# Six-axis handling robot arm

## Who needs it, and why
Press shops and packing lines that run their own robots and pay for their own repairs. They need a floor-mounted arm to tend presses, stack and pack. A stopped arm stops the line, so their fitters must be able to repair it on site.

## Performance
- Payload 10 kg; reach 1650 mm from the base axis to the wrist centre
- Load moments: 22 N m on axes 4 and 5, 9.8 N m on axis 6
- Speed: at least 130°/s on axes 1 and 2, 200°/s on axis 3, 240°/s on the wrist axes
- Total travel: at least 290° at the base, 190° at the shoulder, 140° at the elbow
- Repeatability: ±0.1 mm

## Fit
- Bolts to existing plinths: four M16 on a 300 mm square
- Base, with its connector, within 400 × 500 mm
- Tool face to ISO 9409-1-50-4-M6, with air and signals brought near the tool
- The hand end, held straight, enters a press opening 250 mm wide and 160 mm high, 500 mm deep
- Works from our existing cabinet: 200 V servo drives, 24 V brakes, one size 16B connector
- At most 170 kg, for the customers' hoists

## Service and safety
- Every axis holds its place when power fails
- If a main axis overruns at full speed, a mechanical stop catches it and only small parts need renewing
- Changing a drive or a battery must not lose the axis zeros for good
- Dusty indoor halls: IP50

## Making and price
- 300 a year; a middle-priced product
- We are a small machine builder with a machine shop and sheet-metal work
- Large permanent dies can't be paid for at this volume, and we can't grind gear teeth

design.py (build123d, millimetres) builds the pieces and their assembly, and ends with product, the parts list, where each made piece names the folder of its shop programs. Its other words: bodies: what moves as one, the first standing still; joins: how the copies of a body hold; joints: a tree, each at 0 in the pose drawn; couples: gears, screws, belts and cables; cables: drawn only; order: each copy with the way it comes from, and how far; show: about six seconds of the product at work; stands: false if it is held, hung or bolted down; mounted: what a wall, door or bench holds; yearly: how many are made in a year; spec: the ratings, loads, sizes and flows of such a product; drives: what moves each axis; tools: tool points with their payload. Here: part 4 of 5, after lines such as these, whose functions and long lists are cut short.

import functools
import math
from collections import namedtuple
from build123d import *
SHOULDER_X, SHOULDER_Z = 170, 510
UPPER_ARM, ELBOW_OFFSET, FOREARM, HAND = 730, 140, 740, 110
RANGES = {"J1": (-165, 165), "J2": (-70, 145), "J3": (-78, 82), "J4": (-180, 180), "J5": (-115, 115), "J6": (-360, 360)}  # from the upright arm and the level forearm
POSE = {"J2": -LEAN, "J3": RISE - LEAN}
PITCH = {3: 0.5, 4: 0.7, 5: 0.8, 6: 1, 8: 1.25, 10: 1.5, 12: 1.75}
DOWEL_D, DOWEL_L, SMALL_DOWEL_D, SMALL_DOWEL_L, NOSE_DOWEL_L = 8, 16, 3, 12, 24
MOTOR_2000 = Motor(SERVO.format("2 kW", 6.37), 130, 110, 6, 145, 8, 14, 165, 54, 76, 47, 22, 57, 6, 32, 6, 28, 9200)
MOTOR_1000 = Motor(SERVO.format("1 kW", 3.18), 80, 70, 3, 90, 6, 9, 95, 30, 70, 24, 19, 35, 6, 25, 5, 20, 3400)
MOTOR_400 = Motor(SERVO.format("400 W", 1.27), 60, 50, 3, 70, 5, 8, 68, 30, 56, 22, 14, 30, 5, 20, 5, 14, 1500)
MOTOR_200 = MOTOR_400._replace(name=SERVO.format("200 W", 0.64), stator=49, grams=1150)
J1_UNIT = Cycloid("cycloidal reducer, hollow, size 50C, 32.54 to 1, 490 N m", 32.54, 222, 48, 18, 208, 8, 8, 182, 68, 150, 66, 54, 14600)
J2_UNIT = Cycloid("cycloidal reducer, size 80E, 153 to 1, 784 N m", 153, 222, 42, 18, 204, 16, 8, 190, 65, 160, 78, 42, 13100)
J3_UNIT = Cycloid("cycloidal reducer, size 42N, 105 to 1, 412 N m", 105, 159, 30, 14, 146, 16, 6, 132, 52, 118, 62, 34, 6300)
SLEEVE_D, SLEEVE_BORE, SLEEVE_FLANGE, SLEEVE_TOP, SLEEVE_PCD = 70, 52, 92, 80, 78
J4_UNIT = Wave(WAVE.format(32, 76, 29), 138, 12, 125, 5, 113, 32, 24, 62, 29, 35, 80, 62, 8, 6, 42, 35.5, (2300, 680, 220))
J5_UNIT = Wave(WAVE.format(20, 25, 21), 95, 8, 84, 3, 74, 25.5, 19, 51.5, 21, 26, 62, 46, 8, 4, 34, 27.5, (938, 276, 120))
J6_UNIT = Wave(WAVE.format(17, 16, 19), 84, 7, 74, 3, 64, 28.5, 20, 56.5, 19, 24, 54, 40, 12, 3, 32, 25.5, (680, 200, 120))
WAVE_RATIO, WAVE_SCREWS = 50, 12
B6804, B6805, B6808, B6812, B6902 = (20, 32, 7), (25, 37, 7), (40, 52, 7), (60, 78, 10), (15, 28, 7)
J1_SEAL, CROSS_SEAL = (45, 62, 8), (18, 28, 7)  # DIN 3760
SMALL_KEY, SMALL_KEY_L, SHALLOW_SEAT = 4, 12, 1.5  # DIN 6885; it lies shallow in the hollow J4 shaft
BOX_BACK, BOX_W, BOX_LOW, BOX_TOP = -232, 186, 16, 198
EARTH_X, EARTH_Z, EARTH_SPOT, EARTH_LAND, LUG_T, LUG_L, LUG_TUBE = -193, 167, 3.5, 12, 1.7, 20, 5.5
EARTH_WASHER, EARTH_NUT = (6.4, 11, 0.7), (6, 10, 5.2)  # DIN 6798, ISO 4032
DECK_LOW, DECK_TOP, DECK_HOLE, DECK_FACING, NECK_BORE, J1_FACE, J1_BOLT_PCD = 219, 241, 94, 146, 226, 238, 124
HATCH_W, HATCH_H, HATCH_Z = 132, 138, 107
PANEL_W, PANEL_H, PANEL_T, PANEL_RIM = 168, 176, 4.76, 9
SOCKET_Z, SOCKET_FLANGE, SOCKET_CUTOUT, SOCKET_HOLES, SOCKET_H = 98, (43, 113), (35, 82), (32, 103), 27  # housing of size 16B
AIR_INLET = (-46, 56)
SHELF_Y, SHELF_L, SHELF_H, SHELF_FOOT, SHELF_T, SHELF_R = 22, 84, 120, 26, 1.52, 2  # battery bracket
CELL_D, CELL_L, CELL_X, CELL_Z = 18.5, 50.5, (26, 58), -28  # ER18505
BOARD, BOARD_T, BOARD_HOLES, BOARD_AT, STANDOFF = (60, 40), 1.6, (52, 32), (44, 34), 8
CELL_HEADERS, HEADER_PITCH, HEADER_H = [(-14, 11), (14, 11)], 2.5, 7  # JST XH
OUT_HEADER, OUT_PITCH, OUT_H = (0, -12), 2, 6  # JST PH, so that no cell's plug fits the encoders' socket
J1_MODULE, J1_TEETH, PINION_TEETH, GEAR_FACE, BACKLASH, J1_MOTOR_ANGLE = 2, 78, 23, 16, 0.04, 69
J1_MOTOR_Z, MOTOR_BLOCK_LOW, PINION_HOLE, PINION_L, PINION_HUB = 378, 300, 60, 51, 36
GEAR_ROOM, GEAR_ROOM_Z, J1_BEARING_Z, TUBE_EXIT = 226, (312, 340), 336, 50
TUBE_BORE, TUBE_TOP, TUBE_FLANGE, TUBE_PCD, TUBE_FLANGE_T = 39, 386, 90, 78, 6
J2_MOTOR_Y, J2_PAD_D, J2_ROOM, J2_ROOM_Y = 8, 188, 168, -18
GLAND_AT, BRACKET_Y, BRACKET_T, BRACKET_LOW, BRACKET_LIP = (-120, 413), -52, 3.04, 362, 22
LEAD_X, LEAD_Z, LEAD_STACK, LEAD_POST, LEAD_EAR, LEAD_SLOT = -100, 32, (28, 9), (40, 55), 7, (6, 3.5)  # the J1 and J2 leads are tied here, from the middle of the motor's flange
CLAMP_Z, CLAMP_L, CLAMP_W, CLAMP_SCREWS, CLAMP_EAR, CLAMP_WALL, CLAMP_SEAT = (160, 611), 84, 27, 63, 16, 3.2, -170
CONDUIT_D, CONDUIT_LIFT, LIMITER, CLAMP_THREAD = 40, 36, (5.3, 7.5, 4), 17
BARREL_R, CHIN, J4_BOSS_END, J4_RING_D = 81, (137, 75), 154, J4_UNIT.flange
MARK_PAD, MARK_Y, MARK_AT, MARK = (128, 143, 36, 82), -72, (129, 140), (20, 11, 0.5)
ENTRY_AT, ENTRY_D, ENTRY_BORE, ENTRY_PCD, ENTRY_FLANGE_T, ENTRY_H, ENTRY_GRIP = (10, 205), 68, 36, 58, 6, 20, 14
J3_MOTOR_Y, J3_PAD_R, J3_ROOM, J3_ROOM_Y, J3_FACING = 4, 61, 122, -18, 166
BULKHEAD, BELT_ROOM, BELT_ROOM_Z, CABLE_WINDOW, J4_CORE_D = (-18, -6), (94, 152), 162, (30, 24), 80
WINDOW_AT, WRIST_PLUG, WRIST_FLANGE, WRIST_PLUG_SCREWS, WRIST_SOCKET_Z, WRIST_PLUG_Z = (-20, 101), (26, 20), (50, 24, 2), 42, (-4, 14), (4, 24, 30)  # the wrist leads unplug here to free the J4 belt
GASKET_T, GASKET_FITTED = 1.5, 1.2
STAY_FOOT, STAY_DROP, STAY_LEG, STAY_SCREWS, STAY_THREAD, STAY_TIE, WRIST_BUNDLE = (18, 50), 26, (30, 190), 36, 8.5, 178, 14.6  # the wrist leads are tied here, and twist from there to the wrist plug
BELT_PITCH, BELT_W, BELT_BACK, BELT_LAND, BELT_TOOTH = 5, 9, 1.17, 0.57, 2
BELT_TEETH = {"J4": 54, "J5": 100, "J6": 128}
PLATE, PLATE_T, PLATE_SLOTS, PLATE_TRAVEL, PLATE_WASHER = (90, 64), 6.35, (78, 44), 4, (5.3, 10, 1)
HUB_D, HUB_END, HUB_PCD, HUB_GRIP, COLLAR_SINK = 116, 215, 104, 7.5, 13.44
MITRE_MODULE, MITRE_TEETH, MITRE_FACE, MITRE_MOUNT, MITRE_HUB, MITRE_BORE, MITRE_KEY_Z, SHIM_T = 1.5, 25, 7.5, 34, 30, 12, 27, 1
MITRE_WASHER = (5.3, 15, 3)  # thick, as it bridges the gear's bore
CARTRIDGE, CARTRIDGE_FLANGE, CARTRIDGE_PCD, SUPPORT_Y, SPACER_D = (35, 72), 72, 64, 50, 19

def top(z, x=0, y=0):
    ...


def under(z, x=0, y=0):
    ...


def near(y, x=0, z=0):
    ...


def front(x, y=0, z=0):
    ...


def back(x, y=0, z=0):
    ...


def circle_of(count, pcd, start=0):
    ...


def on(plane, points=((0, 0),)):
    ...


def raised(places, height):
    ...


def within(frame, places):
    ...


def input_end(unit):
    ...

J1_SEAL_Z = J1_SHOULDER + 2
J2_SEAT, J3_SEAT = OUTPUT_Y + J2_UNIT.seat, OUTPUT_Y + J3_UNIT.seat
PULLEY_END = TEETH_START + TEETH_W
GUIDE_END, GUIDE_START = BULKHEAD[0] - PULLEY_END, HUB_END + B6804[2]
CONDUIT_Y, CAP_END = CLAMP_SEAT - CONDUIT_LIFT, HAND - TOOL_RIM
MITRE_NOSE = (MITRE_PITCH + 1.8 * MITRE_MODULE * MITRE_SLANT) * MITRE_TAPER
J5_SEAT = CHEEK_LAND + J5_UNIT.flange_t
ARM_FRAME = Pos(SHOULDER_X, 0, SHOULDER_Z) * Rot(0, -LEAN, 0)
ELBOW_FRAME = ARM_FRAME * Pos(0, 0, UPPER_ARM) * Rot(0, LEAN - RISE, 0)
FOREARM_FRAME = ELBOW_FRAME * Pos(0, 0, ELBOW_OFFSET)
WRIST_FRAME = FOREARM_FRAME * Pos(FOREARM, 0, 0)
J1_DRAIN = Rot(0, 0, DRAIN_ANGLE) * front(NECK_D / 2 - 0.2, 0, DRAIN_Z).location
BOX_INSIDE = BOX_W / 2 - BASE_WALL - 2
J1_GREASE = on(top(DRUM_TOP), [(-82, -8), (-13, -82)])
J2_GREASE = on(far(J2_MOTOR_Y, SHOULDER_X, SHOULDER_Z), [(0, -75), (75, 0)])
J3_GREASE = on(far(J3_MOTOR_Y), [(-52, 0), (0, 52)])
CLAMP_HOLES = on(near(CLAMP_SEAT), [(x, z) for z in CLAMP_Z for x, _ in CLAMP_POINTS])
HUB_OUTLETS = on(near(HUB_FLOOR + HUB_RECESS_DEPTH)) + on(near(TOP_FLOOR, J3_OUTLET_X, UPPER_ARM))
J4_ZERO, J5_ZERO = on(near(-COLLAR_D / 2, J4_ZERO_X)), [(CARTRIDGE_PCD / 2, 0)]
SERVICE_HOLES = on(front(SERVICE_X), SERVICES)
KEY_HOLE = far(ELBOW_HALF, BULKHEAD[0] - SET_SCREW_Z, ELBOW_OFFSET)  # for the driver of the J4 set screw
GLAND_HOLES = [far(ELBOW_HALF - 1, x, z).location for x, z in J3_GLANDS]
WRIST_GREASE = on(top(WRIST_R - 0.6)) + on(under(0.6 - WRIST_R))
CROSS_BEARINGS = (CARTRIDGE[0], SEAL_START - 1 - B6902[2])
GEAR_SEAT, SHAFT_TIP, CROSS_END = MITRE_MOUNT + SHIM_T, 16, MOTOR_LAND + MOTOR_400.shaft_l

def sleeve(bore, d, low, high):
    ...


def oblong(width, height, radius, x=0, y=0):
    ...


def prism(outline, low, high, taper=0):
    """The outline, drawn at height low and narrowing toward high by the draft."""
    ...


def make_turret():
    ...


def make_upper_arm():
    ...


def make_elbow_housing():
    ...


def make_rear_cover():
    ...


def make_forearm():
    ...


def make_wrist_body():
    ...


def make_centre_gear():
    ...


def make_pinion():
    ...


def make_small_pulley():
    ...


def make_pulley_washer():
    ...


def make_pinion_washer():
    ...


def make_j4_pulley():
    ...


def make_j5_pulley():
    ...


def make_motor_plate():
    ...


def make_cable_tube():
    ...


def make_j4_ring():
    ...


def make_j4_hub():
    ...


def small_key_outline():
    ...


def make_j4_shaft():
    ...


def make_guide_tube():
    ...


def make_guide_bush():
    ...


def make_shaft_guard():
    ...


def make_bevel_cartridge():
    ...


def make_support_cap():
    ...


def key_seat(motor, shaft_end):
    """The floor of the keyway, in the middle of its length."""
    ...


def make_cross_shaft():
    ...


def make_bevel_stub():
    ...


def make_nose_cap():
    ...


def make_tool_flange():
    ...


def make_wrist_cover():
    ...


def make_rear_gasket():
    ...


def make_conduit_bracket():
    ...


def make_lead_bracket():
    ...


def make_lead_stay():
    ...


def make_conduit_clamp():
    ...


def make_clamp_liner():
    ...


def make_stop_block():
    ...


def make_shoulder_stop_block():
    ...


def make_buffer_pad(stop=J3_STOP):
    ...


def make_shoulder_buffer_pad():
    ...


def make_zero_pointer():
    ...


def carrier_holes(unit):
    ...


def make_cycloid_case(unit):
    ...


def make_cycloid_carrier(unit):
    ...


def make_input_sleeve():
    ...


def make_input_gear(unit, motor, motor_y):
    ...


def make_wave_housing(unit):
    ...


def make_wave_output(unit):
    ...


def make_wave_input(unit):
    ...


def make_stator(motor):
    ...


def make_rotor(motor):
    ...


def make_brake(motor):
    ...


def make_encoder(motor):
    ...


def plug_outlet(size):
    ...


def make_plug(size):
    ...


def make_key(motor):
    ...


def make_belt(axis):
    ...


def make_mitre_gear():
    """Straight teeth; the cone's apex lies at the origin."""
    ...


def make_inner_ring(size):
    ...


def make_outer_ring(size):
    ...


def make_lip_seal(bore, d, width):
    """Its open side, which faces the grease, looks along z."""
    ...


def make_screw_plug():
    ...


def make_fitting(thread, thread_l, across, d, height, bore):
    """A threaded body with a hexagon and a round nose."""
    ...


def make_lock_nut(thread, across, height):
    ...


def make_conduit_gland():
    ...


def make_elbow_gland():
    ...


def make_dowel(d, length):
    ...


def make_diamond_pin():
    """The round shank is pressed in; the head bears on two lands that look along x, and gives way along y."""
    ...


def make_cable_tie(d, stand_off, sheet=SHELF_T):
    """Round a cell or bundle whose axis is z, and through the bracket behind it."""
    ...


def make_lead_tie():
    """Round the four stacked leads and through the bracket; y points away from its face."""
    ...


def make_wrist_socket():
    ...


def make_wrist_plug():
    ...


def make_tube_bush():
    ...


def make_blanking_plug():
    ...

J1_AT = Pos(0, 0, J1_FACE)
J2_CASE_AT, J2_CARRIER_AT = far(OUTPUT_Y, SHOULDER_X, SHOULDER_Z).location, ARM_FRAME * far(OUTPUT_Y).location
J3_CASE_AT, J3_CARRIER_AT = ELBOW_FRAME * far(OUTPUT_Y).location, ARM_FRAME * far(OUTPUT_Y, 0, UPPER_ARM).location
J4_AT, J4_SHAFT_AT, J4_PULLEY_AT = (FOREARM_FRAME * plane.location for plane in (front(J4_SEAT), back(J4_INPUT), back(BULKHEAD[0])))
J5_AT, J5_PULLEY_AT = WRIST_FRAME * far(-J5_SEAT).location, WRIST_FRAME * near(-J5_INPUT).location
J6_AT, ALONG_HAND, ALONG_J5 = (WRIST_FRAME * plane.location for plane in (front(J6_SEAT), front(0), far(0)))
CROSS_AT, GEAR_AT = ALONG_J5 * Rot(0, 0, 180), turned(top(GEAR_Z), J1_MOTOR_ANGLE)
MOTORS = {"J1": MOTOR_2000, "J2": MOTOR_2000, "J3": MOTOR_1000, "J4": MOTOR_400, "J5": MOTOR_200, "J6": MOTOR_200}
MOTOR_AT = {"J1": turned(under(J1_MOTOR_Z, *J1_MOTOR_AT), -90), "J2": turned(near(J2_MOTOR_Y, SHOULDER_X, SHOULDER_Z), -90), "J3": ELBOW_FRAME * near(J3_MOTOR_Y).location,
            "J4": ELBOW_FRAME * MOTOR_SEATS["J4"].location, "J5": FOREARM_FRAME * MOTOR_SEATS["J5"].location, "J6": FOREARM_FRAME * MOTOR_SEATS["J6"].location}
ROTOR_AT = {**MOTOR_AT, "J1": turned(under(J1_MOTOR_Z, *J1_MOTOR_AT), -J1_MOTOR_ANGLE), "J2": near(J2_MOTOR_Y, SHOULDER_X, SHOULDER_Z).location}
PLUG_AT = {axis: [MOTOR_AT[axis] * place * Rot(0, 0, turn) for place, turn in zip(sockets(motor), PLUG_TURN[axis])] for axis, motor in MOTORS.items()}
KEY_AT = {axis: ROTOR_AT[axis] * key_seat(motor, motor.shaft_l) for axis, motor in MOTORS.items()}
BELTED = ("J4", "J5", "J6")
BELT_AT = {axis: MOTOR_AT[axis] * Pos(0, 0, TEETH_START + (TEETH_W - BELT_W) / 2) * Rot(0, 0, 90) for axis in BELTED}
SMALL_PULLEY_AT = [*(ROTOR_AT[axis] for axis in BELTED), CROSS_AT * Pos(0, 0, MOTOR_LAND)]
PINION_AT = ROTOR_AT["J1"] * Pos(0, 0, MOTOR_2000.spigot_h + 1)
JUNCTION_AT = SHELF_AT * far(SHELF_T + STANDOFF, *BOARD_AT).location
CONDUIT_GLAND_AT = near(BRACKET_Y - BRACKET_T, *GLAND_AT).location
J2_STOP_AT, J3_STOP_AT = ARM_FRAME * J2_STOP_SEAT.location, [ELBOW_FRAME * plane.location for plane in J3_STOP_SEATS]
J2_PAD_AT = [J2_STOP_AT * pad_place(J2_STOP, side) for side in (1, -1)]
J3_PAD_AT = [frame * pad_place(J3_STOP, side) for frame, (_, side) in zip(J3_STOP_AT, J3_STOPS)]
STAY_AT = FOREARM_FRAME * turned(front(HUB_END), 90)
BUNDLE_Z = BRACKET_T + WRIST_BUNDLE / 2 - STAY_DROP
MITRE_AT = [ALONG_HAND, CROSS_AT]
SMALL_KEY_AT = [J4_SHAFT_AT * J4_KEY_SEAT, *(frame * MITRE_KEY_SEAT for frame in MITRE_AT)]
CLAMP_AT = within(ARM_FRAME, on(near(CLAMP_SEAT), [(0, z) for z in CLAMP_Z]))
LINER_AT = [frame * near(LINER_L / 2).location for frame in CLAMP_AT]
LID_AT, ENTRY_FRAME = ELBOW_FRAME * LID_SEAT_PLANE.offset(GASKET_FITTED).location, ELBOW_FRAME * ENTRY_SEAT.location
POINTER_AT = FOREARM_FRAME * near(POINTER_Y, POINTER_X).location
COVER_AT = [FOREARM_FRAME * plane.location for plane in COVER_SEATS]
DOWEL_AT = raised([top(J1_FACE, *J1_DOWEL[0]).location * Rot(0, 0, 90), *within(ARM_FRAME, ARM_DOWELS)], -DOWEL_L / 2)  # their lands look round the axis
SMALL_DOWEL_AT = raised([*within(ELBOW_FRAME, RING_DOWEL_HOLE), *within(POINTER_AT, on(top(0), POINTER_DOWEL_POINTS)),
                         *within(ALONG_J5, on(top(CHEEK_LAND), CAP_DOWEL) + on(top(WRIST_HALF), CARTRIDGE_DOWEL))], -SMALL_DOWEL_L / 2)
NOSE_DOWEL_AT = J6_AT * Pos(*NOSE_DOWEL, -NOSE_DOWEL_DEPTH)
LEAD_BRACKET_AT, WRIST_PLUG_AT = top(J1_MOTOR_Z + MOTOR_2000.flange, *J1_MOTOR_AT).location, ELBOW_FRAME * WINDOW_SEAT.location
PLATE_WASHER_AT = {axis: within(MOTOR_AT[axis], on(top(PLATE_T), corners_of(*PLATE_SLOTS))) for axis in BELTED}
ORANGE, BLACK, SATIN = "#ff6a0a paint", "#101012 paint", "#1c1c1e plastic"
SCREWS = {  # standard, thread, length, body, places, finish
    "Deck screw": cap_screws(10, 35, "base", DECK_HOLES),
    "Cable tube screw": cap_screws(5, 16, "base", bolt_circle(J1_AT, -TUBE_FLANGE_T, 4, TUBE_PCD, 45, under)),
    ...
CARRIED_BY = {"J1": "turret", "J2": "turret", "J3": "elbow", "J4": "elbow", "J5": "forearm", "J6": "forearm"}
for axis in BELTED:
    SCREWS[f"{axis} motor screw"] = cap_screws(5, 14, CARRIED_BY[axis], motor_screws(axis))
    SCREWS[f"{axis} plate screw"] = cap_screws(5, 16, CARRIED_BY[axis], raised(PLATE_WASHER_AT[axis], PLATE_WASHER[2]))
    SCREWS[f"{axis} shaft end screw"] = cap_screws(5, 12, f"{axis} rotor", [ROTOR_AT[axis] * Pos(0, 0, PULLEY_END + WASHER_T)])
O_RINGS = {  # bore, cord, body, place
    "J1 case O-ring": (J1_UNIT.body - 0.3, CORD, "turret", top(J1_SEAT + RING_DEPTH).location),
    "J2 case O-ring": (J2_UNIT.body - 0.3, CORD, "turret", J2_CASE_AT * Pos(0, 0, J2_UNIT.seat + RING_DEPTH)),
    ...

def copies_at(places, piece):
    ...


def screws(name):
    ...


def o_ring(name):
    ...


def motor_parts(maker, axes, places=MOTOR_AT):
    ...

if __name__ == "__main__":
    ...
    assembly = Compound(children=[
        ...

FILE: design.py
        J1_AT * make_cycloid_carrier(J1_UNIT),  # J1 reducer carrier-1
        J1_AT * make_cycloid_case(J1_UNIT),  # J1 reducer case-1
        J1_AT * Rot(0, 0, J1_MOTOR_ANGLE) * make_input_sleeve(),  # J1 reducer sleeve-1
        J1_AT * make_cable_tube(),  # Cable tube-1
        Pos(0, 0, TUBE_TOP) * make_tube_bush(),  # Tube bush-1
        GEAR_AT * make_centre_gear(),  # Centre gear-1
        Pos(0, 0, J1_BEARING_Z) * make_inner_ring(B6812),  # Centre bearing inner ring-1
        Pos(0, 0, J1_BEARING_Z) * make_outer_ring(B6812),  # Centre bearing outer ring-1
        under(J1_SEAL_Z + J1_SEAL[2]).location * make_lip_seal(*J1_SEAL),  # Lip seal-1
        PINION_AT * make_pinion(),  # Pinion-1
        PINION_AT * Pos(0, 0, PINION_L) * make_pinion_washer(),  # Pinion washer-1
        Location() * make_turret(),  # Turret-1
        LEAD_BRACKET_AT * make_lead_bracket(),  # Lead bracket-1
        LEAD_BRACKET_AT * Plane((LEAD_X, 0, LEAD_Z), (0, 0, 1), (0, -1, 0)).location * make_lead_tie(),  # Lead tie-1
        near(BRACKET_Y).location * make_conduit_bracket(),  # Conduit bracket-1
        CONDUIT_GLAND_AT * make_conduit_gland(),  # Conduit gland-1
        CONDUIT_GLAND_AT * Pos(0, 0, -BRACKET_T - 5) * make_lock_nut(CONDUIT_D, 46, 5),  # Conduit gland nut-1
        J2_CASE_AT * make_cycloid_case(J2_UNIT),  # J2 reducer case-1
        J2_CARRIER_AT * make_cycloid_carrier(J2_UNIT),  # J2 reducer carrier-1
        J2_CASE_AT * make_input_gear(J2_UNIT, MOTOR_2000, J2_MOTOR_Y),  # J2 reducer input gear-1
        ARM_FRAME * make_upper_arm(),  # Upper arm-1
        *copies_at(CLAMP_AT, make_conduit_clamp()),  # Conduit clamp
        *copies_at(LINER_AT, make_clamp_liner()),  # Clamp liner
        *copies_at(within(ARM_FRAME, CLAMP_HOLES), sleeve(*LIMITER[:2], 0, LIMITER[2])),  # Clamp sleeve
        *copies_at(within(ARM_FRAME, raised(CLAMP_HOLES, LIMITER[2])), sleeve(*PLATE_WASHER[:2], 0, PLATE_WASHER[2])),  # Clamp washer
        J2_STOP_AT * make_shoulder_stop_block(),  # Shoulder stop block-1
        *copies_at(J2_PAD_AT, make_shoulder_buffer_pad()),  # Shoulder buffer pad
        *copies_at(J3_STOP_AT, make_stop_block()),  # Stop block
        *copies_at(J3_PAD_AT, make_buffer_pad()),  # Buffer pad
        *copies_at([*within(ARM_FRAME, HUB_OUTLETS), *within(WRIST_FRAME, WRIST_GREASE)], make_screw_plug()),  # Painted plug
        *copies_at(DOWEL_AT, make_diamond_pin()),  # Dowel
        *copies_at(SMALL_DOWEL_AT, make_dowel(SMALL_DOWEL_D, SMALL_DOWEL_L)),  # Small dowel
        NOSE_DOWEL_AT * make_dowel(SMALL_DOWEL_D, NOSE_DOWEL_L),  # Nose dowel-1
        J3_CASE_AT * make_cycloid_case(J3_UNIT),  # J3 reducer case-1
        J3_CARRIER_AT * make_cycloid_carrier(J3_UNIT),  # J3 reducer carrier-1
        J3_CASE_AT * make_input_gear(J3_UNIT, MOTOR_1000, J3_MOTOR_Y),  # J3 reducer input gear-1
        ELBOW_FRAME * make_elbow_housing(),  # Elbow housing-1
        LID_AT * Pos(0, 0, -GASKET_FITTED) * make_rear_gasket(),  # Rear gasket-1
        LID_AT * make_rear_cover(),  # Rear cover-1
        ENTRY_FRAME * make_elbow_gland(),  # Elbow gland-1
        ELBOW_FRAME * SERVICE_HOLES[0] * make_fitting(12, 7, 16, 13, 15, 6),  # Air outlet-1
        ELBOW_FRAME * SERVICE_HOLES[1] * make_fitting(12, 7, 15, 12, 26, 5),  # Tool socket-1
        *copies_at(within(ELBOW_FRAME, GLAND_HOLES), make_fitting(16, 7, 19, 18, 20, 7.2)),  # Cable gland
        ELBOW_FRAME * near(MARK_Y, *MARK_AT).location * prism(oblong(*MARK[:2], 1), 0, MARK[2]),  # Zero mark-1
        *copies_at([*J1_GREASE, *J2_GREASE, *within(ELBOW_FRAME, J3_GREASE + on(KEY_HOLE)), J1_DRAIN], make_screw_plug()),  # Screw plug
        FOREARM_FRAME * front(J4_BOSS_END).location * make_j4_ring(),  # J4 ring-1
        POINTER_AT * make_zero_pointer(),  # Zero pointer-1
        J4_AT * make_wave_housing(J4_UNIT),  # J4 reducer housing-1
        J4_AT * make_wave_output(J4_UNIT),  # J4 reducer output-1
        J4_AT * make_wave_input(J4_UNIT),  # J4 reducer input-1
        J4_SHAFT_AT * make_j4_shaft(),  # J4 shaft-1
        FOREARM_FRAME * front(0).location * make_shaft_guard(),  # Shaft guard-1
        J4_PULLEY_AT * Pos(0, 0, -B6805[2]) * make_inner_ring(B6805),  # J4 bearing inner ring-1
        J4_PULLEY_AT * Pos(0, 0, -B6805[2]) * make_outer_ring(B6805),  # J4 bearing outer ring-1
        J4_PULLEY_AT * Rot(0, 0, 180) * make_j4_pulley(),  # J4 pulley-1
        J4_PULLEY_AT * Pos(0, 0, PULLEY_END - B6804[2]) * make_inner_ring(B6804),  # Guide bearing inner ring-1
        J4_PULLEY_AT * Pos(0, 0, PULLEY_END - B6804[2]) * make_outer_ring(B6804),  # Guide bearing outer ring-1
        *copies_at(SMALL_KEY_AT, prism(small_key_outline(), 0, SMALL_KEY)),  # Small key
        J4_AT * Pos(0, 0, J4_UNIT.face) * make_j4_hub(),  # J4 hub-1
        FOREARM_FRAME * front(0).location * make_guide_tube(),  # Guide tube-1
        *copies_at([FOREARM_FRAME * end.location for end in (back(GUIDE_END), front(GUIDE_START))], make_guide_bush()),  # Guide bush
        STAY_AT * make_lead_stay(),  # Lead stay-1
        FOREARM_FRAME * front(HUB_END + STAY_TIE, 0, BUNDLE_Z).location * make_cable_tie(WRIST_BUNDLE, WRIST_BUNDLE / 2, BRACKET_T),  # Wrist tie-1
        WRIST_PLUG_AT * make_wrist_socket(),  # Wrist socket-1
        WRIST_PLUG_AT * make_wrist_plug(),  # Wrist plug-1
        FOREARM_FRAME * make_forearm(),  # Forearm-1
        *copies_at(COVER_AT, make_wrist_cover()),  # Wrist cover
        J5_AT * Rot(0, 0, 180 / WAVE_SCREWS) * make_wave_housing(J5_UNIT),  # J5 reducer housing-1
        J5_AT * make_wave_output(J5_UNIT),  # J5 reducer output-1
        J5_AT * make_wave_input(J5_UNIT),  # J5 reducer input-1
        J5_PULLEY_AT * make_j5_pulley(),  # J5 pulley-1
        WRIST_FRAME * make_wrist_body(),  # Wrist body-1
        ALONG_J5 * make_bevel_cartridge(),  # Bevel cartridge-1
        ALONG_J5 * make_support_cap(),  # Support cap-1
        ALONG_J5 * Pos(*J5_ZERO[0], J5_SEAT) * make_blanking_plug(),  # Blanking plug-1
        ALONG_J5 * Pos(0, 0, SUPPORT_Y) * make_inner_ring(B6808),  # Support bearing inner ring-1
        ALONG_J5 * Pos(0, 0, SUPPORT_Y) * make_outer_ring(B6808),  # Support bearing outer ring-1
        CROSS_AT * make_cross_shaft(),  # Cross shaft-1
        *copies_at([CROSS_AT * Pos(0, 0, y) for y in CROSS_BEARINGS], make_inner_ring(B6902)),  # Cross bearing inner ring
        *copies_at([CROSS_AT * Pos(0, 0, y) for y in CROSS_BEARINGS], make_outer_ring(B6902)),  # Cross bearing outer ring
        CROSS_AT * sleeve(B6902[0] + 0.1, SPACER_D, CROSS_BEARINGS[0] + B6902[2], CROSS_BEARINGS[1]),  # Bearing spacer-1
        ALONG_J5 * under(CARTRIDGE[1]).location * make_lip_seal(*CROSS_SEAL),  # Cross seal-1
        *copies_at(MITRE_AT, make_mitre_gear()),  # Mitre gear
        *copies_at(MITRE_AT, sleeve(MITRE_BORE + 0.1, 18, MITRE_MOUNT, GEAR_SEAT)),  # Backlash shim
        *copies_at(MITRE_AT, sleeve(*MITRE_WASHER[:2], MITRE_NOSE - MITRE_WASHER[2], MITRE_NOSE)),  # Gear washer
        ALONG_HAND * make_bevel_stub(),  # Bevel stub-1
        J6_AT * make_wave_housing(J6_UNIT),  # J6 reducer housing-1
        J6_AT * make_wave_output(J6_UNIT),  # J6 reducer output-1
        J6_AT * make_wave_input(J6_UNIT),  # J6 reducer input-1
        ALONG_HAND * make_nose_cap(),  # Nose cap-1
        ALONG_HAND * make_tool_flange(),  # Tool flange-1
        *motor_parts(make_stator, ("J1", "J2")),  # Main motor stator
        *motor_parts(make_rotor, ("J1", "J2"), ROTOR_AT),  # Main motor rotor
        *motor_parts(make_brake, ("J1", "J2")),  # Main motor brake
        *motor_parts(make_encoder, ("J1", "J2")),  # Main motor encoder
        *motor_parts(make_key, ("J1", "J2"), KEY_AT),  # Main motor key
        *motor_parts(make_stator, ("J3",)),  # J3 motor stator
        *motor_parts(make_rotor, ("J3",)),  # J3 motor rotor
        *motor_parts(make_brake, ("J3",)),  # J3 motor brake
        *motor_parts(make_encoder, ("J3",)),  # J3 motor encoder
        *motor_parts(make_key, ("J3",), KEY_AT),  # J3 motor key
        *motor_parts(make_stator, ("J4",)),  # J4 motor stator
        *motor_parts(make_rotor, ("J4",)),  # J4 motor rotor
        *motor_parts(make_brake, ("J4",)),  # J4 motor brake
        *motor_parts(make_encoder, ("J4",)),  # J4 motor encoder
        *motor_parts(make_stator, ("J5", "J6")),  # Wrist motor stator
        *motor_parts(make_rotor, ("J5", "J6")),  # Wrist motor rotor
        *motor_parts(make_brake, ("J5", "J6")),  # Wrist motor brake
        *motor_parts(make_encoder, ("J5", "J6")),  # Wrist motor encoder
        *copies_at([*(KEY_AT[axis] for axis in BELTED), CROSS_AT * key_seat(MOTOR_400, CROSS_END)], make_key(MOTOR_400)),  # Pulley key
        *copies_at(PLUG_AT["J1"] + PLUG_AT["J2"], make_plug(MOTOR_2000.plug)),  # Large plug
        *copies_at(PLUG_AT["J3"], make_plug(MOTOR_1000.plug)),  # J3 plug
        *copies_at([place for axis in BELTED for place in PLUG_AT[axis]], make_plug(MOTOR_400.plug)),  # Small plug
        *copies_at([MOTOR_AT[axis] for axis in BELTED], make_motor_plate()),  # Motor plate
        *copies_at([place for axis in BELTED for place in PLATE_WASHER_AT[axis]], sleeve(*PLATE_WASHER[:2], 0, PLATE_WASHER[2])),  # Plate washer
        *copies_at(SMALL_PULLEY_AT, make_small_pulley()),  # Small pulley
        *copies_at(raised(SMALL_PULLEY_AT, PULLEY_END), make_pulley_washer()),  # Pulley washer
        BELT_AT["J4"] * make_belt("J4"),  # J4 belt-1
        BELT_AT["J5"] * make_belt("J5"),  # J5 belt-1
        BELT_AT["J6"] * make_belt("J6"),  # J6 belt-1
        o_ring("J1 case O-ring"),  # J1 case O-ring-1
        o_ring("J2 case O-ring"),  # J2 case O-ring-1
        o_ring("J3 case O-ring"),  # J3 case O-ring-1
        o_ring("J1 motor O-ring"),  # J1 motor O-ring-1
        o_ring("J2 motor O-ring"),  # J2 motor O-ring-1
        o_ring("J3 motor O-ring"),  # J3 motor O-ring-1
        o_ring("J1 face O-ring"),  # J1 face O-ring-1
        o_ring("J2 face O-ring"),  # J2 face O-ring-1
        o_ring("J3 face O-ring"),  # J3 face O-ring-1
        o_ring("J1 drain O-ring"),  # J1 drain O-ring-1
        o_ring("Cartridge O-ring"),  # Cartridge O-ring-1
        o_ring("J5 inner O-ring"),  # J5 inner O-ring-1

        o_ring("J5 outer O-ring"),  # J5 outer O-ring-1
        o_ring("J6 case O-ring"),  # J6 case O-ring-1
        *screws("Deck screw"),  # Deck screw
        *screws("Cable tube screw"),  # Cable tube screw
        *screws("Panel screw"),  # Panel screw
        *screws("Connector screw"),  # Connector screw
        *screws("Battery bracket screw"),  # Battery bracket screw
        *screws("Standoff screw"),  # Standoff screw
        *screws("Board screw"),  # Board screw
        *screws("Earth screw"),  # Earth screw
        *screws("J1 case screw"),  # J1 case screw
        *screws("Centre gear screw"),  # Centre gear screw
        *screws("Pinion screw"),  # Pinion screw
        *screws("J1 motor screw"),  # J1 motor screw
        *screws("J2 case screw"),  # J2 case screw
        *screws("J2 motor screw"),  # J2 motor screw
        *screws("J2 draw screw"),  # J2 draw screw
        *screws("Conduit bracket screw"),  # Conduit bracket screw
        *screws("Shoulder screw"),  # Shoulder screw
        *screws("Elbow screw"),  # Elbow screw
        *screws("Clamp screw"),  # Clamp screw
        *screws("J2 stop screw"),  # J2 stop screw
        *screws("J3 stop screw"),  # J3 stop screw
        *screws("Boss screw"),  # Boss screw
        *screws("J3 case screw"),  # J3 case screw
        *screws("J3 motor screw"),  # J3 motor screw
        *screws("J3 draw screw"),  # J3 draw screw
        *screws("Elbow gland screw"),  # Elbow gland screw
        *screws("J4 case screw"),  # J4 case screw
        *screws("J4 shaft screw"),  # J4 shaft screw
        *screws("J4 set screw"),  # J4 set screw
        *screws("Wrist socket screw"),  # Wrist socket screw
        *screws("Pointer screw"),  # Pointer screw
        *screws("Rear cover screw"),  # Rear cover screw
        *screws("J4 hub screw"),  # J4 hub screw
        *screws("Lead stay screw"),  # Lead stay screw
        *screws("Collar screw"),  # Collar screw
        *screws("J5 case screw"),  # J5 case screw
        *screws("Support cap screw"),  # Support cap screw
        *screws("J5 pulley screw"),  # J5 pulley screw
        *screws("Wrist cover screw"),  # Wrist cover screw
        *screws("Wrist screw"),  # Wrist screw
        *screws("Cartridge screw"),  # Cartridge screw
        *screws("Nose screw"),  # Nose screw
        *screws("Stub screw"),  # Stub screw
        *screws("Stub gear screw"),  # Stub gear screw
        *screws("Cross gear screw"),  # Cross gear screw
        *screws("Cross shaft screw"),  # Cross shaft screw
        *screws("Tool flange screw"),  # Tool flange screw
        *screws("J4 motor screw"),  # J4 motor screw
        *screws("J4 plate screw"),  # J4 plate screw
        *screws("J4 shaft end screw"),  # J4 shaft end screw
        *screws("J5 motor screw"),  # J5 motor screw
        *screws("J5 plate screw"),  # J5 plate screw
        *screws("J5 shaft end screw"),  # J5 shaft end screw
        *screws("J6 motor screw"),  # J6 motor screw
        *screws("J6 plate screw"),  # J6 plate screw
        *screws("J6 shaft end screw"),  # J6 shaft end screw
    ])


# The conduit is a corrugated polyurethane robot conduit for a flexing radius of 100. Both clamps grip it, 14 clear of the arm, and it turns in the swivels at the turret and at the elbow.
# Its free loops are 610 long over the shoulder and 385 over the elbow. They keep a radius of 120, and of 100 and 105 at the very ends of J2 and J3.
# The leads are robot cables for 360 degrees of twist a metre; they twist over 500 or more at J1 and at J4, and are clamped at both ends of each twisting run.
# A foam plug keeps dust out of the J1 tube, and a rubber insert grips the leads in each of the conduit's fittings; they are not drawn
Station = namedtuple("Station", "body at heading")
LEADS = {"J1 power": 9, "J2 power": 9, "J3 power": 7, "J4 power": 6, "J5 power": 6, "J6 power": 6, **{f"{axis} encoder": 5 for axis in MOTORS}, "air": 6, "tool signals": 5}
BEND, BUNDLE_BEND, CONDUIT_BEND, ELBOW_BEND, LAY = 3.4, 38, 126, 110, 6.6  # bends: of a lead in diameters, of a bundle, of the conduit's two loops; pitch of the leads in a bundle
TURRET_LOOP, BRAID_D, BRAID_START = [(0, -6, 474), (-72, 30, 474), (GLAND_AT[0], 50, GLAND_AT[1])], 27, 434  # the bundle has a braided sleeve from the J1 tube to the gland
TRUNK = {"J4 power": (-1, 1), "J3 power": (0, 1), "air": (1, 1), "J6 encoder": (-1.5, 0), "J4 encoder": (-0.5, 0), "J3 encoder": (0.5, 0), "tool signals": (1.5, 0),
         "J6 power": (-1, -1), "J5 encoder": (0, -1), "J5 power": (1, -1)}  # place in the bundle, in pitches and layers
TRUNK_Y, ROW_Y, ROW = TURRET_LOOP[0][1], 8, {"J2 encoder": -12.5, "J2 power": -5, "J1 power": 5, "J1 encoder": 12.5}  # places in the J1 tube
IN_GUIDE = {"J6 encoder": (0, 4.3), "J6 power": (4.3, 0), "J5 power": (-4.3, 0), "J5 encoder": (0, -4.3)}  # places in the guide tube
INSERT_X = BOX_BACK - PANEL_T + 14
BODY_FRAME = {"base": Location(), "turret": Location(), "upper arm": ARM_FRAME, "elbow": ELBOW_FRAME, "forearm": FOREARM_FRAME}
STACK = {"J2 encoder": -11.5, "J2 power": -4.5, "J1 power": 4.5, "J1 encoder": 11.5}  # places under the lead tie
ROW_BEND, SERVICE_LOOP = 24, [(INSERT_X, SOCKET_Z), (-132, SOCKET_Z), (-72, 40), (0, 40), (0, DECK_LOW)]  # the loop lets the connector plate come out 120 to change the cells


def tied(name, end):
    """Out of the J1 tube and along the lead bracket."""
    x, _, z = (LEAD_BRACKET_AT * Pos(LEAD_X - LEAD_STACK[1] / 2, 0, LEAD_Z + STACK[name])).position
    return (ROW[name], ROW_Y, z), (x, 14, z), (x, end, z)


TURNS = {  # the corners of each lead where it runs alone, in the coordinates of its link
    "J1 power": [*tied("J1 power", 173), (36, 173, 420)],
    "J1 encoder": [*tied("J1 encoder", 164), (-24, 166, 470), (-24, 166, 595)],
    "J2 power": [*tied("J2 power", 208), (88, 208, 428)],
    "J2 encoder": [*tied("J2 encoder", 220), (60, 220, 416)],
    "J3 power": [(10, -48, 211), (29, -33, 180), (62, -13, 102), (62, 112, 102), (58, 112, 63)],
    "J4 power": [(3, -54, 211), (10, -44, 196), (41, -36, 162), (77, 22, 168)],
    "J5 power": [(17, -53, 199), (13, -36, 148), (11, -31, 129)],
    "J6 power": [(3, -55, 199), (6, -33, 156), (8, -22, 124)],
    "J3 encoder": [(13, -54, 205), (84, -23, 130), (92, 20, 102), (92, 98, 102)],
    "J4 encoder": [(7, -53, 205), (33, -39, 180), (83, -23, 153), (110, 26, 174)],
    "J5 encoder": [(10, -56, 199), (7, -38, 151)],
    "J6 encoder": [(0, -51, 205), (11, -32, 165), (14, -23, 118)],
    "air": [(17, -44, 211), (76, -41, 226)],
    "tool signals": [(20, -46, 205), (55, -42, 206)],
}
# The leads of J4, J5 and J6 have the slack to follow their motors out of the windows.
IN_FOREARM = {"J5 power": [(422, -3, -18), (506, 55, -55)], "J5 encoder": [(470, -7, -46), (528, 56, -59)], "J6 power": [(424, -1, -11), (447, -43, 35)], "J6 encoder": [(470, -52, 2), (476, -57, 14)]}
WIRE_D = 1.2  # battery wire


def stops(body, radius, *points, frame=None):
    return [(body, ((frame or BODY_FRAME[body]) * Pos(*spot)).position, radius) for spot in points]


def bent(corners):
    """Stations along straight runs between the corners, which are rounded."""
    stations = [Station(*corners[0][:2], (corners[1][1] - corners[0][1]).normalized())]
    for before, (body, here, radius), after in zip(corners, corners[1:], corners[2:]):
        come, go = (here - before[1]).normalized(), (after[1] - here).normalized()
        angle = math.radians(come.get_angle(go))
        steps = math.ceil(angle / 0.6 - 0.01)
        inward, start = (go - come * go.dot(come)).normalized() if steps else go, here - come * radius * math.tan(angle / 2)
        for turn in (angle * k / max(steps, 1) for k in range(steps + 1)):
            stations.append(Station(body, start + (come * math.sin(turn) + inward * (1 - math.cos(turn))) * radius, come * math.cos(turn) + inward * math.sin(turn)))
    return [*stations, Station(*corners[-1][:2], stations[-1].heading)]


def carried(stations, across):
    """The direction across a bundle at each of its stations, without twist."""
    ways = [across]
    for last, station in zip(stations, stations[1:]):
        mean = (last.heading + station.heading).normalized()
        ways.append(ways[-1] - mean * 2 * ways[-1].dot(mean))
    return ways


def conduit_corners():
    (x, z), (entry_x, entry_z) = GLAND_AT, ENTRY_AT
    return [*stops("turret", CONDUIT_BEND, (x, BRACKET_Y - BRACKET_T - 12, z), (x, CONDUIT_Y - 26, z)), *stops("upper arm", CONDUIT_BEND, (0, CONDUIT_Y, -188), *((0, CONDUIT_Y, z) for z in CLAMP_Z)),
            *stops("upper arm", ELBOW_BEND, (0, CONDUIT_Y, CLAMP_Z[1] + 37)),
            *stops("elbow", ELBOW_BEND, (-48, CONDUIT_Y, 80), (entry_x, -190, entry_z), (entry_x, J3_SEAT - ENTRY_H + ENTRY_GRIP, entry_z))]


def on_links(stations):
    """The loop under the shoulder hangs from the turret."""
    return [station._replace(body="turret") if station.body == "upper arm" and station.at.Z < SHOULDER_Z - 60 else station for station in stations]


def service_loop(y):
    return stops("base", 45, *((x, y, z) for x, z in SERVICE_LOOP))


@functools.cache
def trunk():
    """From the base through the J1 tube and the conduit into the elbow, with the direction across it."""
    stations = on_links(bent([*service_loop(TRUNK_Y), *stops("turret", BUNDLE_BEND, *TURRET_LOOP), *conduit_corners()[1:-1], *stops("elbow", BUNDLE_BEND, (0, 0, 4), frame=ENTRY_FRAME)]))
    ways, wanted = carried(stations, Vector(0, 0, -1)), Plane(ELBOW_FRAME).x_dir
    twist = ways[-1].get_signed_angle(wanted, stations[-1].heading)
    return [(station, way.rotate(Axis((0, 0, 0), station.heading), twist * (station.at.Z > SHOULDER_Z + UPPER_ARM / 2))) for station, way in zip(stations, ways)]


def plug_end(name):
    axis, kind = name.split()
    size = MOTORS[axis].plug
    x, y, z = plug_outlet(size)
    return stops(CARRIED_BY[axis], BEND * LEADS[name], (x, y - (2 if name == "J4 encoder" else 4) * LEADS[name], z), (x, y, z), frame=PLUG_AT[axis][kind == "encoder"])


def at_wrist_plug(name, *heights):
    y, z = IN_GUIDE[name]
    return stops("elbow", BEND * LEADS[name], *((y, z, height) for height in heights), frame=WRIST_PLUG_AT)


def lead(name):
    """From the main connector to its motor, to its outlet or to the wrist socket."""
    radius = BEND * LEADS[name]
    if name in ROW:
        loop = bent(service_loop(ROW_Y))
        stations = [station._replace(at=station.at + way * ROW[name]) for station, way in zip(loop, carried(loop, Vector(0, 0, -1)))]
        return stations[:-1] + bent([(*stations[-1][:2], radius), *stops("turret", max(radius, ROW_BEND), *TURNS[name]), *plug_end(name)])
    u, v = TRUNK[name]
    stations = [station._replace(at=station.at + way * (u * LAY) + station.heading.cross(way) * (-v * LAY * 0.87)) for station, way in trunk()]
    corners = [(*stations[-1][:2], radius), *stops("elbow", radius, *TURNS[name])]
    if name in IN_GUIDE:
        corners += at_wrist_plug(name, WRIST_SOCKET_Z[0] - 3.5 * LEADS[name], WRIST_SOCKET_Z[0])
    elif name in ("air", "tool signals"):
        corners += stops("elbow", radius, (0, 0, -24), (0, 0, -5), frame=ELBOW_FRAME * SERVICE_HOLES[name != "air"])
    else:
        corners += plug_end(name)
    if name == "air":  # it joins the bundle at the bottom of the loop
        k = next(k for k, station in enumerate(stations) if station.at.X > -50)
        x, y, z = stations[k].at
        stations[:k] = bent(stops("base", radius, (INSERT_X - 4, *AIR_INLET), (-170, *AIR_INLET), (x - 12, y, z), (x, y, z)))[:-1]
    return stations[:-1] + bent(corners)


def wrist_lead(name):
    """From the wrist plug through the guide tube to its motor."""
    (y, z), radius = IN_GUIDE[name], BEND * LEADS[name]
    turn, on_stay = GUIDE_END - 21.5 - z, [(GUIDE_START + 20, y, z), (HUB_END + STAY_TIE - 50, y, BUNDLE_Z + z)]
    return bent([*at_wrist_plug(name, WRIST_PLUG_Z[2], BULKHEAD[0] - turn), *stops("elbow", radius, (turn, y, ELBOW_OFFSET + z)),
                 *stops("forearm", radius, *on_stay, (HUB_END + STAY_TIE + 19, y, BUNDLE_Z + z), *IN_FOREARM[name]), *plug_end(name)])


def cable(d, finish, stations):
    return {"d": d, "finish": finish, "through": [[body, [round(v, 2) for v in at], [round(v, 4) for v in heading]] for body, at, heading in stations]}


def wire(colour, *points, d=WIRE_D):
    return cable(d, f"{colour} plastic", bent(stops("base", BEND * d, *points)))


def battery_wires():
    """From both poles of each cell to the junction board, and from there to the connector."""
    (x, y, z), wires = tuple(JUNCTION_AT.position), []
    y, out_y, cell_y = y + BOARD_T + HEADER_H, y + BOARD_T + OUT_H, SHELF_Y + SHELF_T + CELL_D / 2
    for k, (along, pole) in enumerate((along, pole) for along in CELL_X for pole in (1, -1)):
        cell_x, end = BOX_BACK + along, HATCH_Z + CELL_Z + pole * CELL_L / 2
        pin_x, pin_z = x + CELL_HEADERS[k // 2][0] - pole * HEADER_PITCH / 2, z - CELL_HEADERS[k // 2][1]
        wires.append(wire("red" if pole > 0 else "black", (cell_x, cell_y, end), (cell_x, cell_y, end + 8 * pole), (pin_x, y + 12, end + 8 * pole), (pin_x, y + 12, pin_z), (pin_x, y, pin_z)))
    for pole in (1, -1):
        pin_x, pin_z, top_z, side = x + OUT_HEADER[0] - pole * OUT_PITCH / 2, z - OUT_HEADER[1], HATCH_Z + SHELF_H / 2 + 8, 8 + 2 * pole
        wires.append(wire("red" if pole > 0 else "black", (pin_x, out_y, pin_z), (pin_x, y + 10, pin_z), (pin_x, y + 10, top_z), (pin_x, side, top_z), (pin_x, side, SOCKET_Z + 28), (INSERT_X, side, SOCKET_Z + 28)))
    return wires


EARTH_Y = LUG_TUBE / 2 + EARTH_NUT[2] - BOX_INSIDE
CABLES = [cable(CONDUIT_D, "#161618 plastic", on_links(bent(conduit_corners()))),
          cable(BRAID_D, "#3a3a3c plastic", bent(stops("turret", BUNDLE_BEND, (0, TRUNK_Y, BRAID_START), *TURRET_LOOP, (GLAND_AT[0], BRACKET_Y + 10, GLAND_AT[1])))),
          *(cable(d, "#2a2a2c rubber", lead(name)) for name, d in LEADS.items()),
          *(cable(LEADS[name], "#2a2a2c rubber", wrist_lead(name)) for name in IN_GUIDE), *battery_wires(),
          wire("#7ab317", (EARTH_X, EARTH_Y, EARTH_Z - LUG_L + 4), (EARTH_X, EARTH_Y, 72), (EARTH_X, -40, 72), (EARTH_X, -40, SOCKET_Z + 30), (EARTH_X, -10, SOCKET_Z + 30), (INSERT_X, -10, SOCKET_Z + 30), d=3.6)]


# ---- The product
def point(frame, x=0, y=0, z=0):
    return [round(v, 3) for v in (frame * Pos(x, y, z)).position]


def way(frame, x=0, y=0, z=1):
    return [round(v, 6) for v in (frame * Pos(x, y, z)).position - frame.position]


def one(*names):
    return [name if name[-1].isdigit() and "-" in name[-3:] else f"{name}-1" for name in names]


def several(name, *numbers):
    return [f"{name}-{k}" for k in (numbers or range(1, len(SCREWS[name][4]) + 1))]


def made(name, material, finish):
    return {name: {"folder": name.lower().replace(" ", "_"), "material": material, "finish": finish}}


def bought(name, sold_as, material, finish, grams, threads=(), **more):
    return {name: {"bought": sold_as, "material": material, "finish": finish, "grams": round(grams, 1), **({"threads": list(threads)} if threads else {}), **more}}


def threads(places, d, depth, pitch=None, male=False):
    return [{"male": male, "d": d, "pitch": pitch or PITCH[d], "from": point(place), "to": point(place, z=-depth)} for place in places]


def servo_pieces(name, motor):
    return {**bought(f"{name} stator", motor.name, "aluminium", BLACK, 0.58 * motor.grams),
            **bought(f"{name} rotor", motor.name, "steel", "bright steel", 0.22 * motor.grams, threads(on(top(motor.shaft_l)), motor.end, 2.6 * motor.end)),
            **bought(f"{name} brake", motor.name, "steel", BLACK, 0.16 * motor.grams), **bought(f"{name} encoder", motor.name, "aluminium", BLACK, 0.04 * motor.grams)}


def cycloid_pieces(axis, unit, finish):
    holes = [thread for d, points in carrier_holes(unit) for thread in threads(on(under(0), points), d, 2 * d + 3)]
    driven = ("sleeve", threads(on(top(SLEEVE_TOP), circle_of(6, SLEEVE_PCD)), 6, SLEEVE_TOP - J1_UNIT.length - 1)) if unit is J1_UNIT else ("input gear", ())
    return {**bought(f"{axis} reducer case", unit.name, "alloy steel", finish, 0.36 * unit.grams), **bought(f"{axis} reducer carrier", unit.name, "alloy steel", "grey steel", 0.59 * unit.grams, holes),
            **bought(f"{axis} reducer {driven[0]}", unit.name, "alloy steel", "bright steel", 0.05 * unit.grams, driven[1])}


def wave_pieces(axis, unit, finish):
    return {**bought(f"{axis} reducer housing", unit.name, "alloy steel", finish, unit.grams[0]),
            **bought(f"{axis} reducer output", unit.name, "bearing steel", "bright steel", unit.grams[1], threads(on(top(unit.face), circle_of(unit.out_count, unit.out_pcd)), unit.out_screw, 2 * unit.out_screw + 1)),
            **bought(f"{axis} reducer input", unit.name, "alloy steel", "bright steel", unit.grams[2], threads(on(under(input_end(unit)), circle_of(6, unit.end_pcd)), 3, 5))}


def bearing_pieces(name, sold_as, grams):
    return {**bought(f"{name} bearing inner ring", sold_as, "bearing steel", "bright steel", 0.35 * grams), **bought(f"{name} bearing outer ring", sold_as, "bearing steel", "bright steel", 0.65 * grams)}


# The foundry supplies the A356 castings hardened to T6 and the base stress-relieved; neither is a step of their process
CAST, BAR, STEEL, GEAR_STEEL, SHEET = "aluminium A356", "aluminium 6061-T6", "steel C45", "case-hardening steel 16MnCr5", "mild steel S235"
HOME = Location()
PIECES = {
    **made("Base", "cast iron", BLACK), **made("Turret", CAST, ORANGE), **made("Upper arm", CAST, ORANGE), **made("Elbow housing", CAST, ORANGE), **made("Rear cover", CAST, ORANGE),
    **made("Forearm", CAST, ORANGE), **made("Wrist body", CAST, ORANGE), **made("Wrist cover", "ABS", SATIN), **made("Nose cap", BAR, ORANGE), **made("J4 ring", BAR, ORANGE),
    **made("Tool flange", STEEL, "blackened steel"), **made("Cable tube", STEEL, "blackened steel"), **made("Centre gear", GEAR_STEEL, "grey steel"), **made("Pinion", GEAR_STEEL, "grey steel"),
    **made("Pinion washer", "alloy steel 42CrMo4", "blackened steel"), **made("J4 shaft", STEEL, "blackened steel"), **made("J4 hub", STEEL, "blackened steel"), **made("Guide tube", BAR, "aluminium"),
    **made("J4 pulley", BAR, "aluminium"), **made("J5 pulley", BAR, "aluminium"), **made("Small pulley", BAR, "aluminium"), **made("Pulley washer", SHEET, "zinc steel"),
    **made("Motor plate", SHEET, "zinc steel"), **made("Bevel cartridge", STEEL, "blackened steel"), **made("Support cap", BAR, "aluminium"), **made("Cross shaft", STEEL, "bright steel"),
    **made("Bevel stub", STEEL, "bright steel"), **made("Connector plate", SHEET, BLACK), **made("Battery bracket", "steel DC01", "zinc steel"), **made("Conduit bracket", SHEET, BLACK),
    **made("Zero pointer", STEEL, "blackened steel"), **made("Conduit clamp", "PA6", SATIN), **made("Stop block", STEEL, "blackened steel"), **made("Rear gasket", "rubber NBR", "black rubber"),
    **made("Lead bracket", SHEET, BLACK), **made("Junction board", "FR4", "green plastic"), **made("Shoulder stop block", "alloy steel 42CrMo4", "blackened steel"), **made("Lead stay", SHEET, "zinc steel"),
    **made("Buffer pad", "rubber NBR", "#ff6a0a rubber"), **made("Shoulder buffer pad", "rubber NBR", "#ff6a0a rubber"),  # 90 Shore A; pads and blocks are renewed after a crash
    **made("Shaft guard", BAR, "aluminium"), **made("Guide bush", "acetal (POM)", "white plastic"), **made("Clamp liner", "rubber EPDM", "black rubber"),
    **servo_pieces("Main motor", MOTOR_2000), **servo_pieces("J3 motor", MOTOR_1000), **servo_pieces("J4 motor", MOTOR_400), **servo_pieces("Wrist motor", MOTOR_200),
    **cycloid_pieces("J1", J1_UNIT, "grey steel"), **cycloid_pieces("J2", J2_UNIT, ORANGE), **cycloid_pieces("J3", J3_UNIT, ORANGE),
    **wave_pieces("J4", J4_UNIT, ORANGE), **wave_pieces("J5", J5_UNIT, "grey steel"), **wave_pieces("J6", J6_UNIT, ORANGE),
    **bearing_pieces("Centre", "thin section bearing 60 x 78 x 10, radial, 11.4 kN", 105), **bearing_pieces("Cross", "BEARING 6902", 16),
    **bearing_pieces("J4", "BEARING 6805", 22), **bearing_pieces("Guide", "BEARING 6804", 18),  # both with seals and their own grease
    **bearing_pieces("Support", "thin section bearing 40 x 52 x 7, radial, sealed, 3.4 kN", 33),
    **bought("Lip seal", "rotary shaft seal 45 x 62 x 8, type A, nbr", "rubber NBR", "black rubber", 22), **bought("Cross seal", "rotary shaft seal 18 x 28 x 7, type A, nbr", "rubber NBR", "black rubber", 5),
    **bought("Mitre gear", "straight mitre gear, module 1.5, 25 teeth, hardened, bore 12 with keyway 4", "alloy steel", "blackened steel", 100),
    **bought("Backlash shim", "shim ring DIN 988 12 x 18 x 1", "steel", "bright steel", 1.1), **bought("Gear washer", "hardened shaft end washer 5.3 x 15 x 3", "steel", "bright steel", 3.6),
    **bought("Bearing spacer", "spacer sleeve 15 x 19 x 15", "steel", "bright steel", 12), **bought("Small key", "parallel key A 4 x 4 x 12", "steel", "bright steel", 1.4),
    **bought("Main motor key", "parallel key A 6 x 6 x 32", "steel", "bright steel", 8.7), **bought("J3 motor key", "parallel key A 6 x 6 x 25", "steel", "bright steel", 6.7),
    **bought("Pulley key", "parallel key A 5 x 5 x 20", "steel", "bright steel", 3.7),
    **bought("Dowel", f"diamond dowel pin {DOWEL_D} x {DOWEL_L}, hardened and ground, shank p6, head f7", "steel", "bright steel", 4.9),
    "Small dowel": {"bought": f"ISO2338 {SMALL_DOWEL_D}x{SMALL_DOWEL_L}"}, "Nose dowel": {"bought": f"ISO2338 {SMALL_DOWEL_D}x{NOSE_DOWEL_L}"},
    **{name: entry for axis, teeth in BELT_TEETH.items() for name, entry in bought(f"{axis} belt", f"timing belt round-tooth 5 mm, 9 wide, endless, {teeth * BELT_PITCH} long, {teeth} teeth", "rubber", "black rubber", 0.17 * teeth, flexible=True).items()},
    **bought("Main connector", "heavy-duty connector 16B, two levers, four modules: 6 x 40 A, 4 x 40 A, 25 x 10 A, 36 x 4 A, earth", "aluminium", "#b4b6b8 paint", 380),
    **bought("Large plug", "keyed right-angle servo plug, size 28, 40 A", "aluminium", BLACK, 45), **bought("Small plug", "keyed right-angle servo plug, size 14, 9 A", "PA6", SATIN, 6),
    **bought("J3 plug", "keyed right-angle servo plug, size 20, 23 A", "aluminium", BLACK, 22),
    **bought("Wrist socket", "keyed panel socket, 26 poles, 5 A", "PA6", SATIN, 12), **bought("Wrist plug", "keyed latching plug, 26 poles, 5 A, hood with cable clamp", "PA6", SATIN, 14),
    **bought("Air inlet", "push-in bulkhead fitting M12x1 for 6 mm tube", "brass", "nickel", 18, threads([HOME], 12, 12, 1, True)),
    **bought("Air inlet nut", "hex lock nut M12x1, 15 across flats, 2.5 high", "brass", "nickel", 2, threads([Pos(0, 0, 2.5)], 12, 2.5, 1)),
    **bought("Air outlet", "push-in union M12x1 for 6 mm tube", "brass", SATIN, 16, threads([HOME], 12, 7, 1, True)),
    **bought("Tool socket", "circular connector M12x1, panel socket, 8 poles, 2 A, with cap", "brass", SATIN, 18, threads([HOME], 12, 7, 1, True)),
    **bought("Cable gland", "cable gland M16x1.5 for 4.5 to 8 mm", "PA6", SATIN, 7, threads([HOME], 16, 7, 1.5, True)),
    **bought("Conduit gland", "straight swivel conduit fitting M40x1.5 for 40 mm corrugated conduit, with strain relief for its leads", "PA6", SATIN, 28, threads([HOME], CONDUIT_D, 12, 1.5, True)),
    **bought("Conduit gland nut", "hex lock nut M40x1.5, 46 across flats, 5 high", "PA6", SATIN, 4, threads([Pos(0, 0, 5)], CONDUIT_D, 5, 1.5)),
    **bought("Elbow gland", "straight flanged swivel fitting for 40 mm corrugated conduit, with strain relief for its leads", "PA6", SATIN, 36),
    **bought("Screw plug", "taper screw plug DIN 906 M10x1, with thread sealant", "steel", "zinc steel", 4, threads([HOME], 10, 8, 1, True)),
    **bought("Painted plug", "taper screw plug DIN 906 M10x1, with thread sealant", "steel", ORANGE, 4, threads([HOME], 10, 8, 1, True)),
    **bought("Encoder cell", "lithium thionyl chloride cell ER18505, 3.6 V, 4 Ah, with leads", "steel", "#1565c0 plastic", 28),
    **bought("Cable tie", "cable tie 4.8 wide", "PA6", "white plastic", 1, flexible=True),
    **bought("Harness tie", "cable tie 4.8 wide, as the strain relief of the harness", "PA6", "white plastic", 1.5, flexible=True),
    **bought("Lead tie", "cable tie 4.8 wide, as the strain relief of the J1 and J2 leads", "PA6", "black plastic", 1, flexible=True),
    **bought("Wrist tie", "cable tie 4.8 wide, as the strain relief of the J5 and J6 leads", "PA6", "white plastic", 1, flexible=True),
    **bought("Tube bush", "flanged plastic cable bush for a 39 bore", "PA6", "black plastic", 2), **bought("Blanking plug", "blanking plug for a 4 mm hole", "LDPE", "black plastic", 0.1),
    **bought("Standoff", "hexagon standoff M3 x 8", "brass", "nickel", 1.3, threads([Pos(0, 0, STANDOFF)], 3, STANDOFF)),
    **bought("Clamp sleeve", "spacer sleeve 5.3 x 7.5 x 4", "steel", "zinc steel", 0.7), "Clamp washer": {"bought": "ISO7089 M5", "finish": "blackened steel"},
    **bought("Earth lug", "crimp ring lug M6 for 4 mm2", "copper", "tin", 2), "Earth nut": {"bought": "ISO4032 M6"},
    **bought("Earth washer", "serrated lock washer DIN 6798 A 6.4", "spring steel", "zinc steel", 0.4), "Plate washer": {"bought": "ISO7089 M5"},
    **bought("Zero mark", "self-adhesive zero mark plate 20 x 11", "aluminium", "aluminium", 0.3),
    **{name: {"bought": f"ORING {round(bore)}x{cord}", "material": "rubber NBR"} for name, (bore, cord, _, _) in O_RINGS.items()},
    **{name: {"bought": f"{standard} M{d}x{length}", "finish": finish} for name, (standard, d, length, _, _, finish) in SCREWS.items()},
}
SERVO_COPY = {"J1": ("Main", 1), "J2": ("Main", 2), "J3": ("J3", 1), "J4": ("J4", 1), "J5": ("Wrist", 1), "J6": ("Wrist", 2)}
PLUGS = {axis: several(f"{size} plug", 2 * k - 1, 2 * k) for axis, (size, k) in zip(MOTORS, [("Large", 1), ("Large", 2), ("J3", 1), ("Small", 1), ("Small", 2), ("Small", 3)])}
KEYS = dict(zip(MOTORS, one("Main motor key", "Main motor key-2", "J3 motor key", "Pulley key", "Pulley key-2", "Pulley key-3")))


def servo(axis, *parts):
    return ["{0} motor {2}-{1}".format(*SERVO_COPY[axis], part) for part in parts or ("stator", "rotor", "brake", "encoder")]


def housed(axis):
    return servo(axis, "stator", "brake", "encoder") + PLUGS[axis]


def plate_washers(axis):
    return several("Plate washer", *(4 * BELTED.index(axis) + k for k in (1, 2, 3, 4)))


def bearing(name, number=1):
    return [f"{name} bearing {ring} ring-{number}" for ring in ("inner", "outer")]


BODIES = {
    "base": one("Base", "J1 reducer carrier", "Cable tube", "Dowel"),
    "turret": one("Turret", "J1 reducer case", "J2 reducer case", "Centre bearing outer ring", "Lip seal", "Conduit bracket", "Conduit gland", "Conduit gland nut", "Lead bracket", "Lead tie")
    + housed("J1") + housed("J2") + several("Screw plug", 1, 2, 3, 4),
    "upper arm": one("Upper arm", "J2 reducer carrier", "J3 reducer carrier", "Shoulder stop block", "Conduit clamp", "Conduit clamp-2", "Dowel-2", "Dowel-3") + several("Clamp sleeve", 1, 2, 3, 4)
    + several("Clamp washer", 1, 2, 3, 4) + several("Clamp liner", 1, 2) + several("Shoulder buffer pad", 1, 2) + several("Painted plug", 1, 2),
    "elbow": one("Elbow housing", "J3 reducer case", "Rear cover", "Rear gasket", "Elbow gland", "Air outlet", "Tool socket", "Cable gland", "Cable gland-2", "Zero mark", "Zero pointer", "Stop block", "Stop block-2",
                 "Buffer pad", "Buffer pad-2", "Shaft guard", "J4 ring", "J4 reducer housing", "J4 bearing outer ring", "Motor plate", "J4 belt", "Screw plug-5", "Screw plug-6", "Screw plug-7", "Wrist socket", "Wrist plug")
    + several("Small dowel", 1, 2, 3) + housed("J3") + housed("J4"),
    "forearm": one("Forearm", "J4 reducer output", "J4 hub", "Guide tube", "Guide bush", "Guide bush-2", "Wrist cover", "Wrist cover-2", "J5 reducer housing", "Support cap", "Support bearing outer ring", "Motor plate-2", "Motor plate-3",
                   "Guide bearing inner ring", "Lead stay", "Wrist tie", "Blanking plug", "Small dowel-4", "J5 belt", "J6 belt") + housed("J5") + housed("J6"),
    "wrist": one("Wrist body", "J5 reducer output", "Bevel cartridge", "Support bearing inner ring", "Cross bearing outer ring", "Cross bearing outer ring-2", "J6 reducer housing", "Nose cap", "Cross seal", "Small dowel-5", "Nose dowel")
    + several("Painted plug", 3, 4),
    "flange": one("Tool flange", "J6 reducer output"),
    "J1 input": one("J1 reducer sleeve", "Centre gear", "Centre bearing inner ring"),
    "J4 input": one("J4 reducer input", "J4 shaft", "J4 pulley", "J4 bearing inner ring", "Guide bearing outer ring", "Small key"),
    "J5 input": one("J5 reducer input", "J5 pulley"),
    "J6 input": one("J6 reducer input", "Bevel stub", "Mitre gear", "Backlash shim", "Small key-2", "Gear washer"),
    "cross shaft": one("Cross shaft", "Mitre gear-2", "Backlash shim-2", "Cross bearing inner ring", "Cross bearing inner ring-2", "Bearing spacer", "Small key-3", "Gear washer-2", "Pulley key-4", "Small pulley-4", "Pulley washer-4"),
    "J1 rotor": one("Pinion", "Pinion washer"), "J2 rotor": one("J2 reducer input gear"), "J3 rotor": one("J3 reducer input gear"),
    **{f"{axis} rotor": [f"Small pulley-{k}", f"Pulley washer-{k}"] for k, axis in enumerate(BELTED, 1)},
}
for axis in MOTORS:
    BODIES[f"{axis} rotor"] += [*servo(axis, "rotor"), KEYS[axis]]
for axis in BELTED:
    BODIES[CARRIED_BY[axis]] += plate_washers(axis)
for name, entry in SCREWS.items():
    BODIES[entry[3]] += several(name)
for name, entry in O_RINGS.items():
    BODIES[entry[2]] += one(name)


def hinge(name, parent, child, frame, axis=(0, 0, 1)):
    limits = {"range": [end - POSE.get(name, 0) for end in RANGES[name]]} if name in RANGES else {}
    return {"name": name, "type": "hinge", "on": parent, "moves": child, "at": point(frame), "axis": way(frame, *axis), **limits}


def drive(axis, rated, peak, speed, **more):
    return {"joint": axis, "by": servo(axis, "stator", "rotor"), "rated": rated, "peak": peak, "speed": speed, "brake": True, **more}


def reducer(follows, axis, ratio, *parts):
    return {"follows": follows, "drive": axis, "ratio": ratio, "between": [f"{axis} reducer {part}-1" for part in parts], "unit": True}


def fit(names, frame=HOME, travel=60, along=(0, 0, 1)):
    """A step of the order: the copies come from that side of the frame."""
    names = [names] if isinstance(names, str) else names
    return {"put": [name if name[0] == "@" else one(name)[0] for name in names], "from": way(frame, *along), "travel": travel}


def begin(*names):
    return {"put": one(*names)}


def bench(name, *steps):
    return {"group": name, "steps": list(steps)}
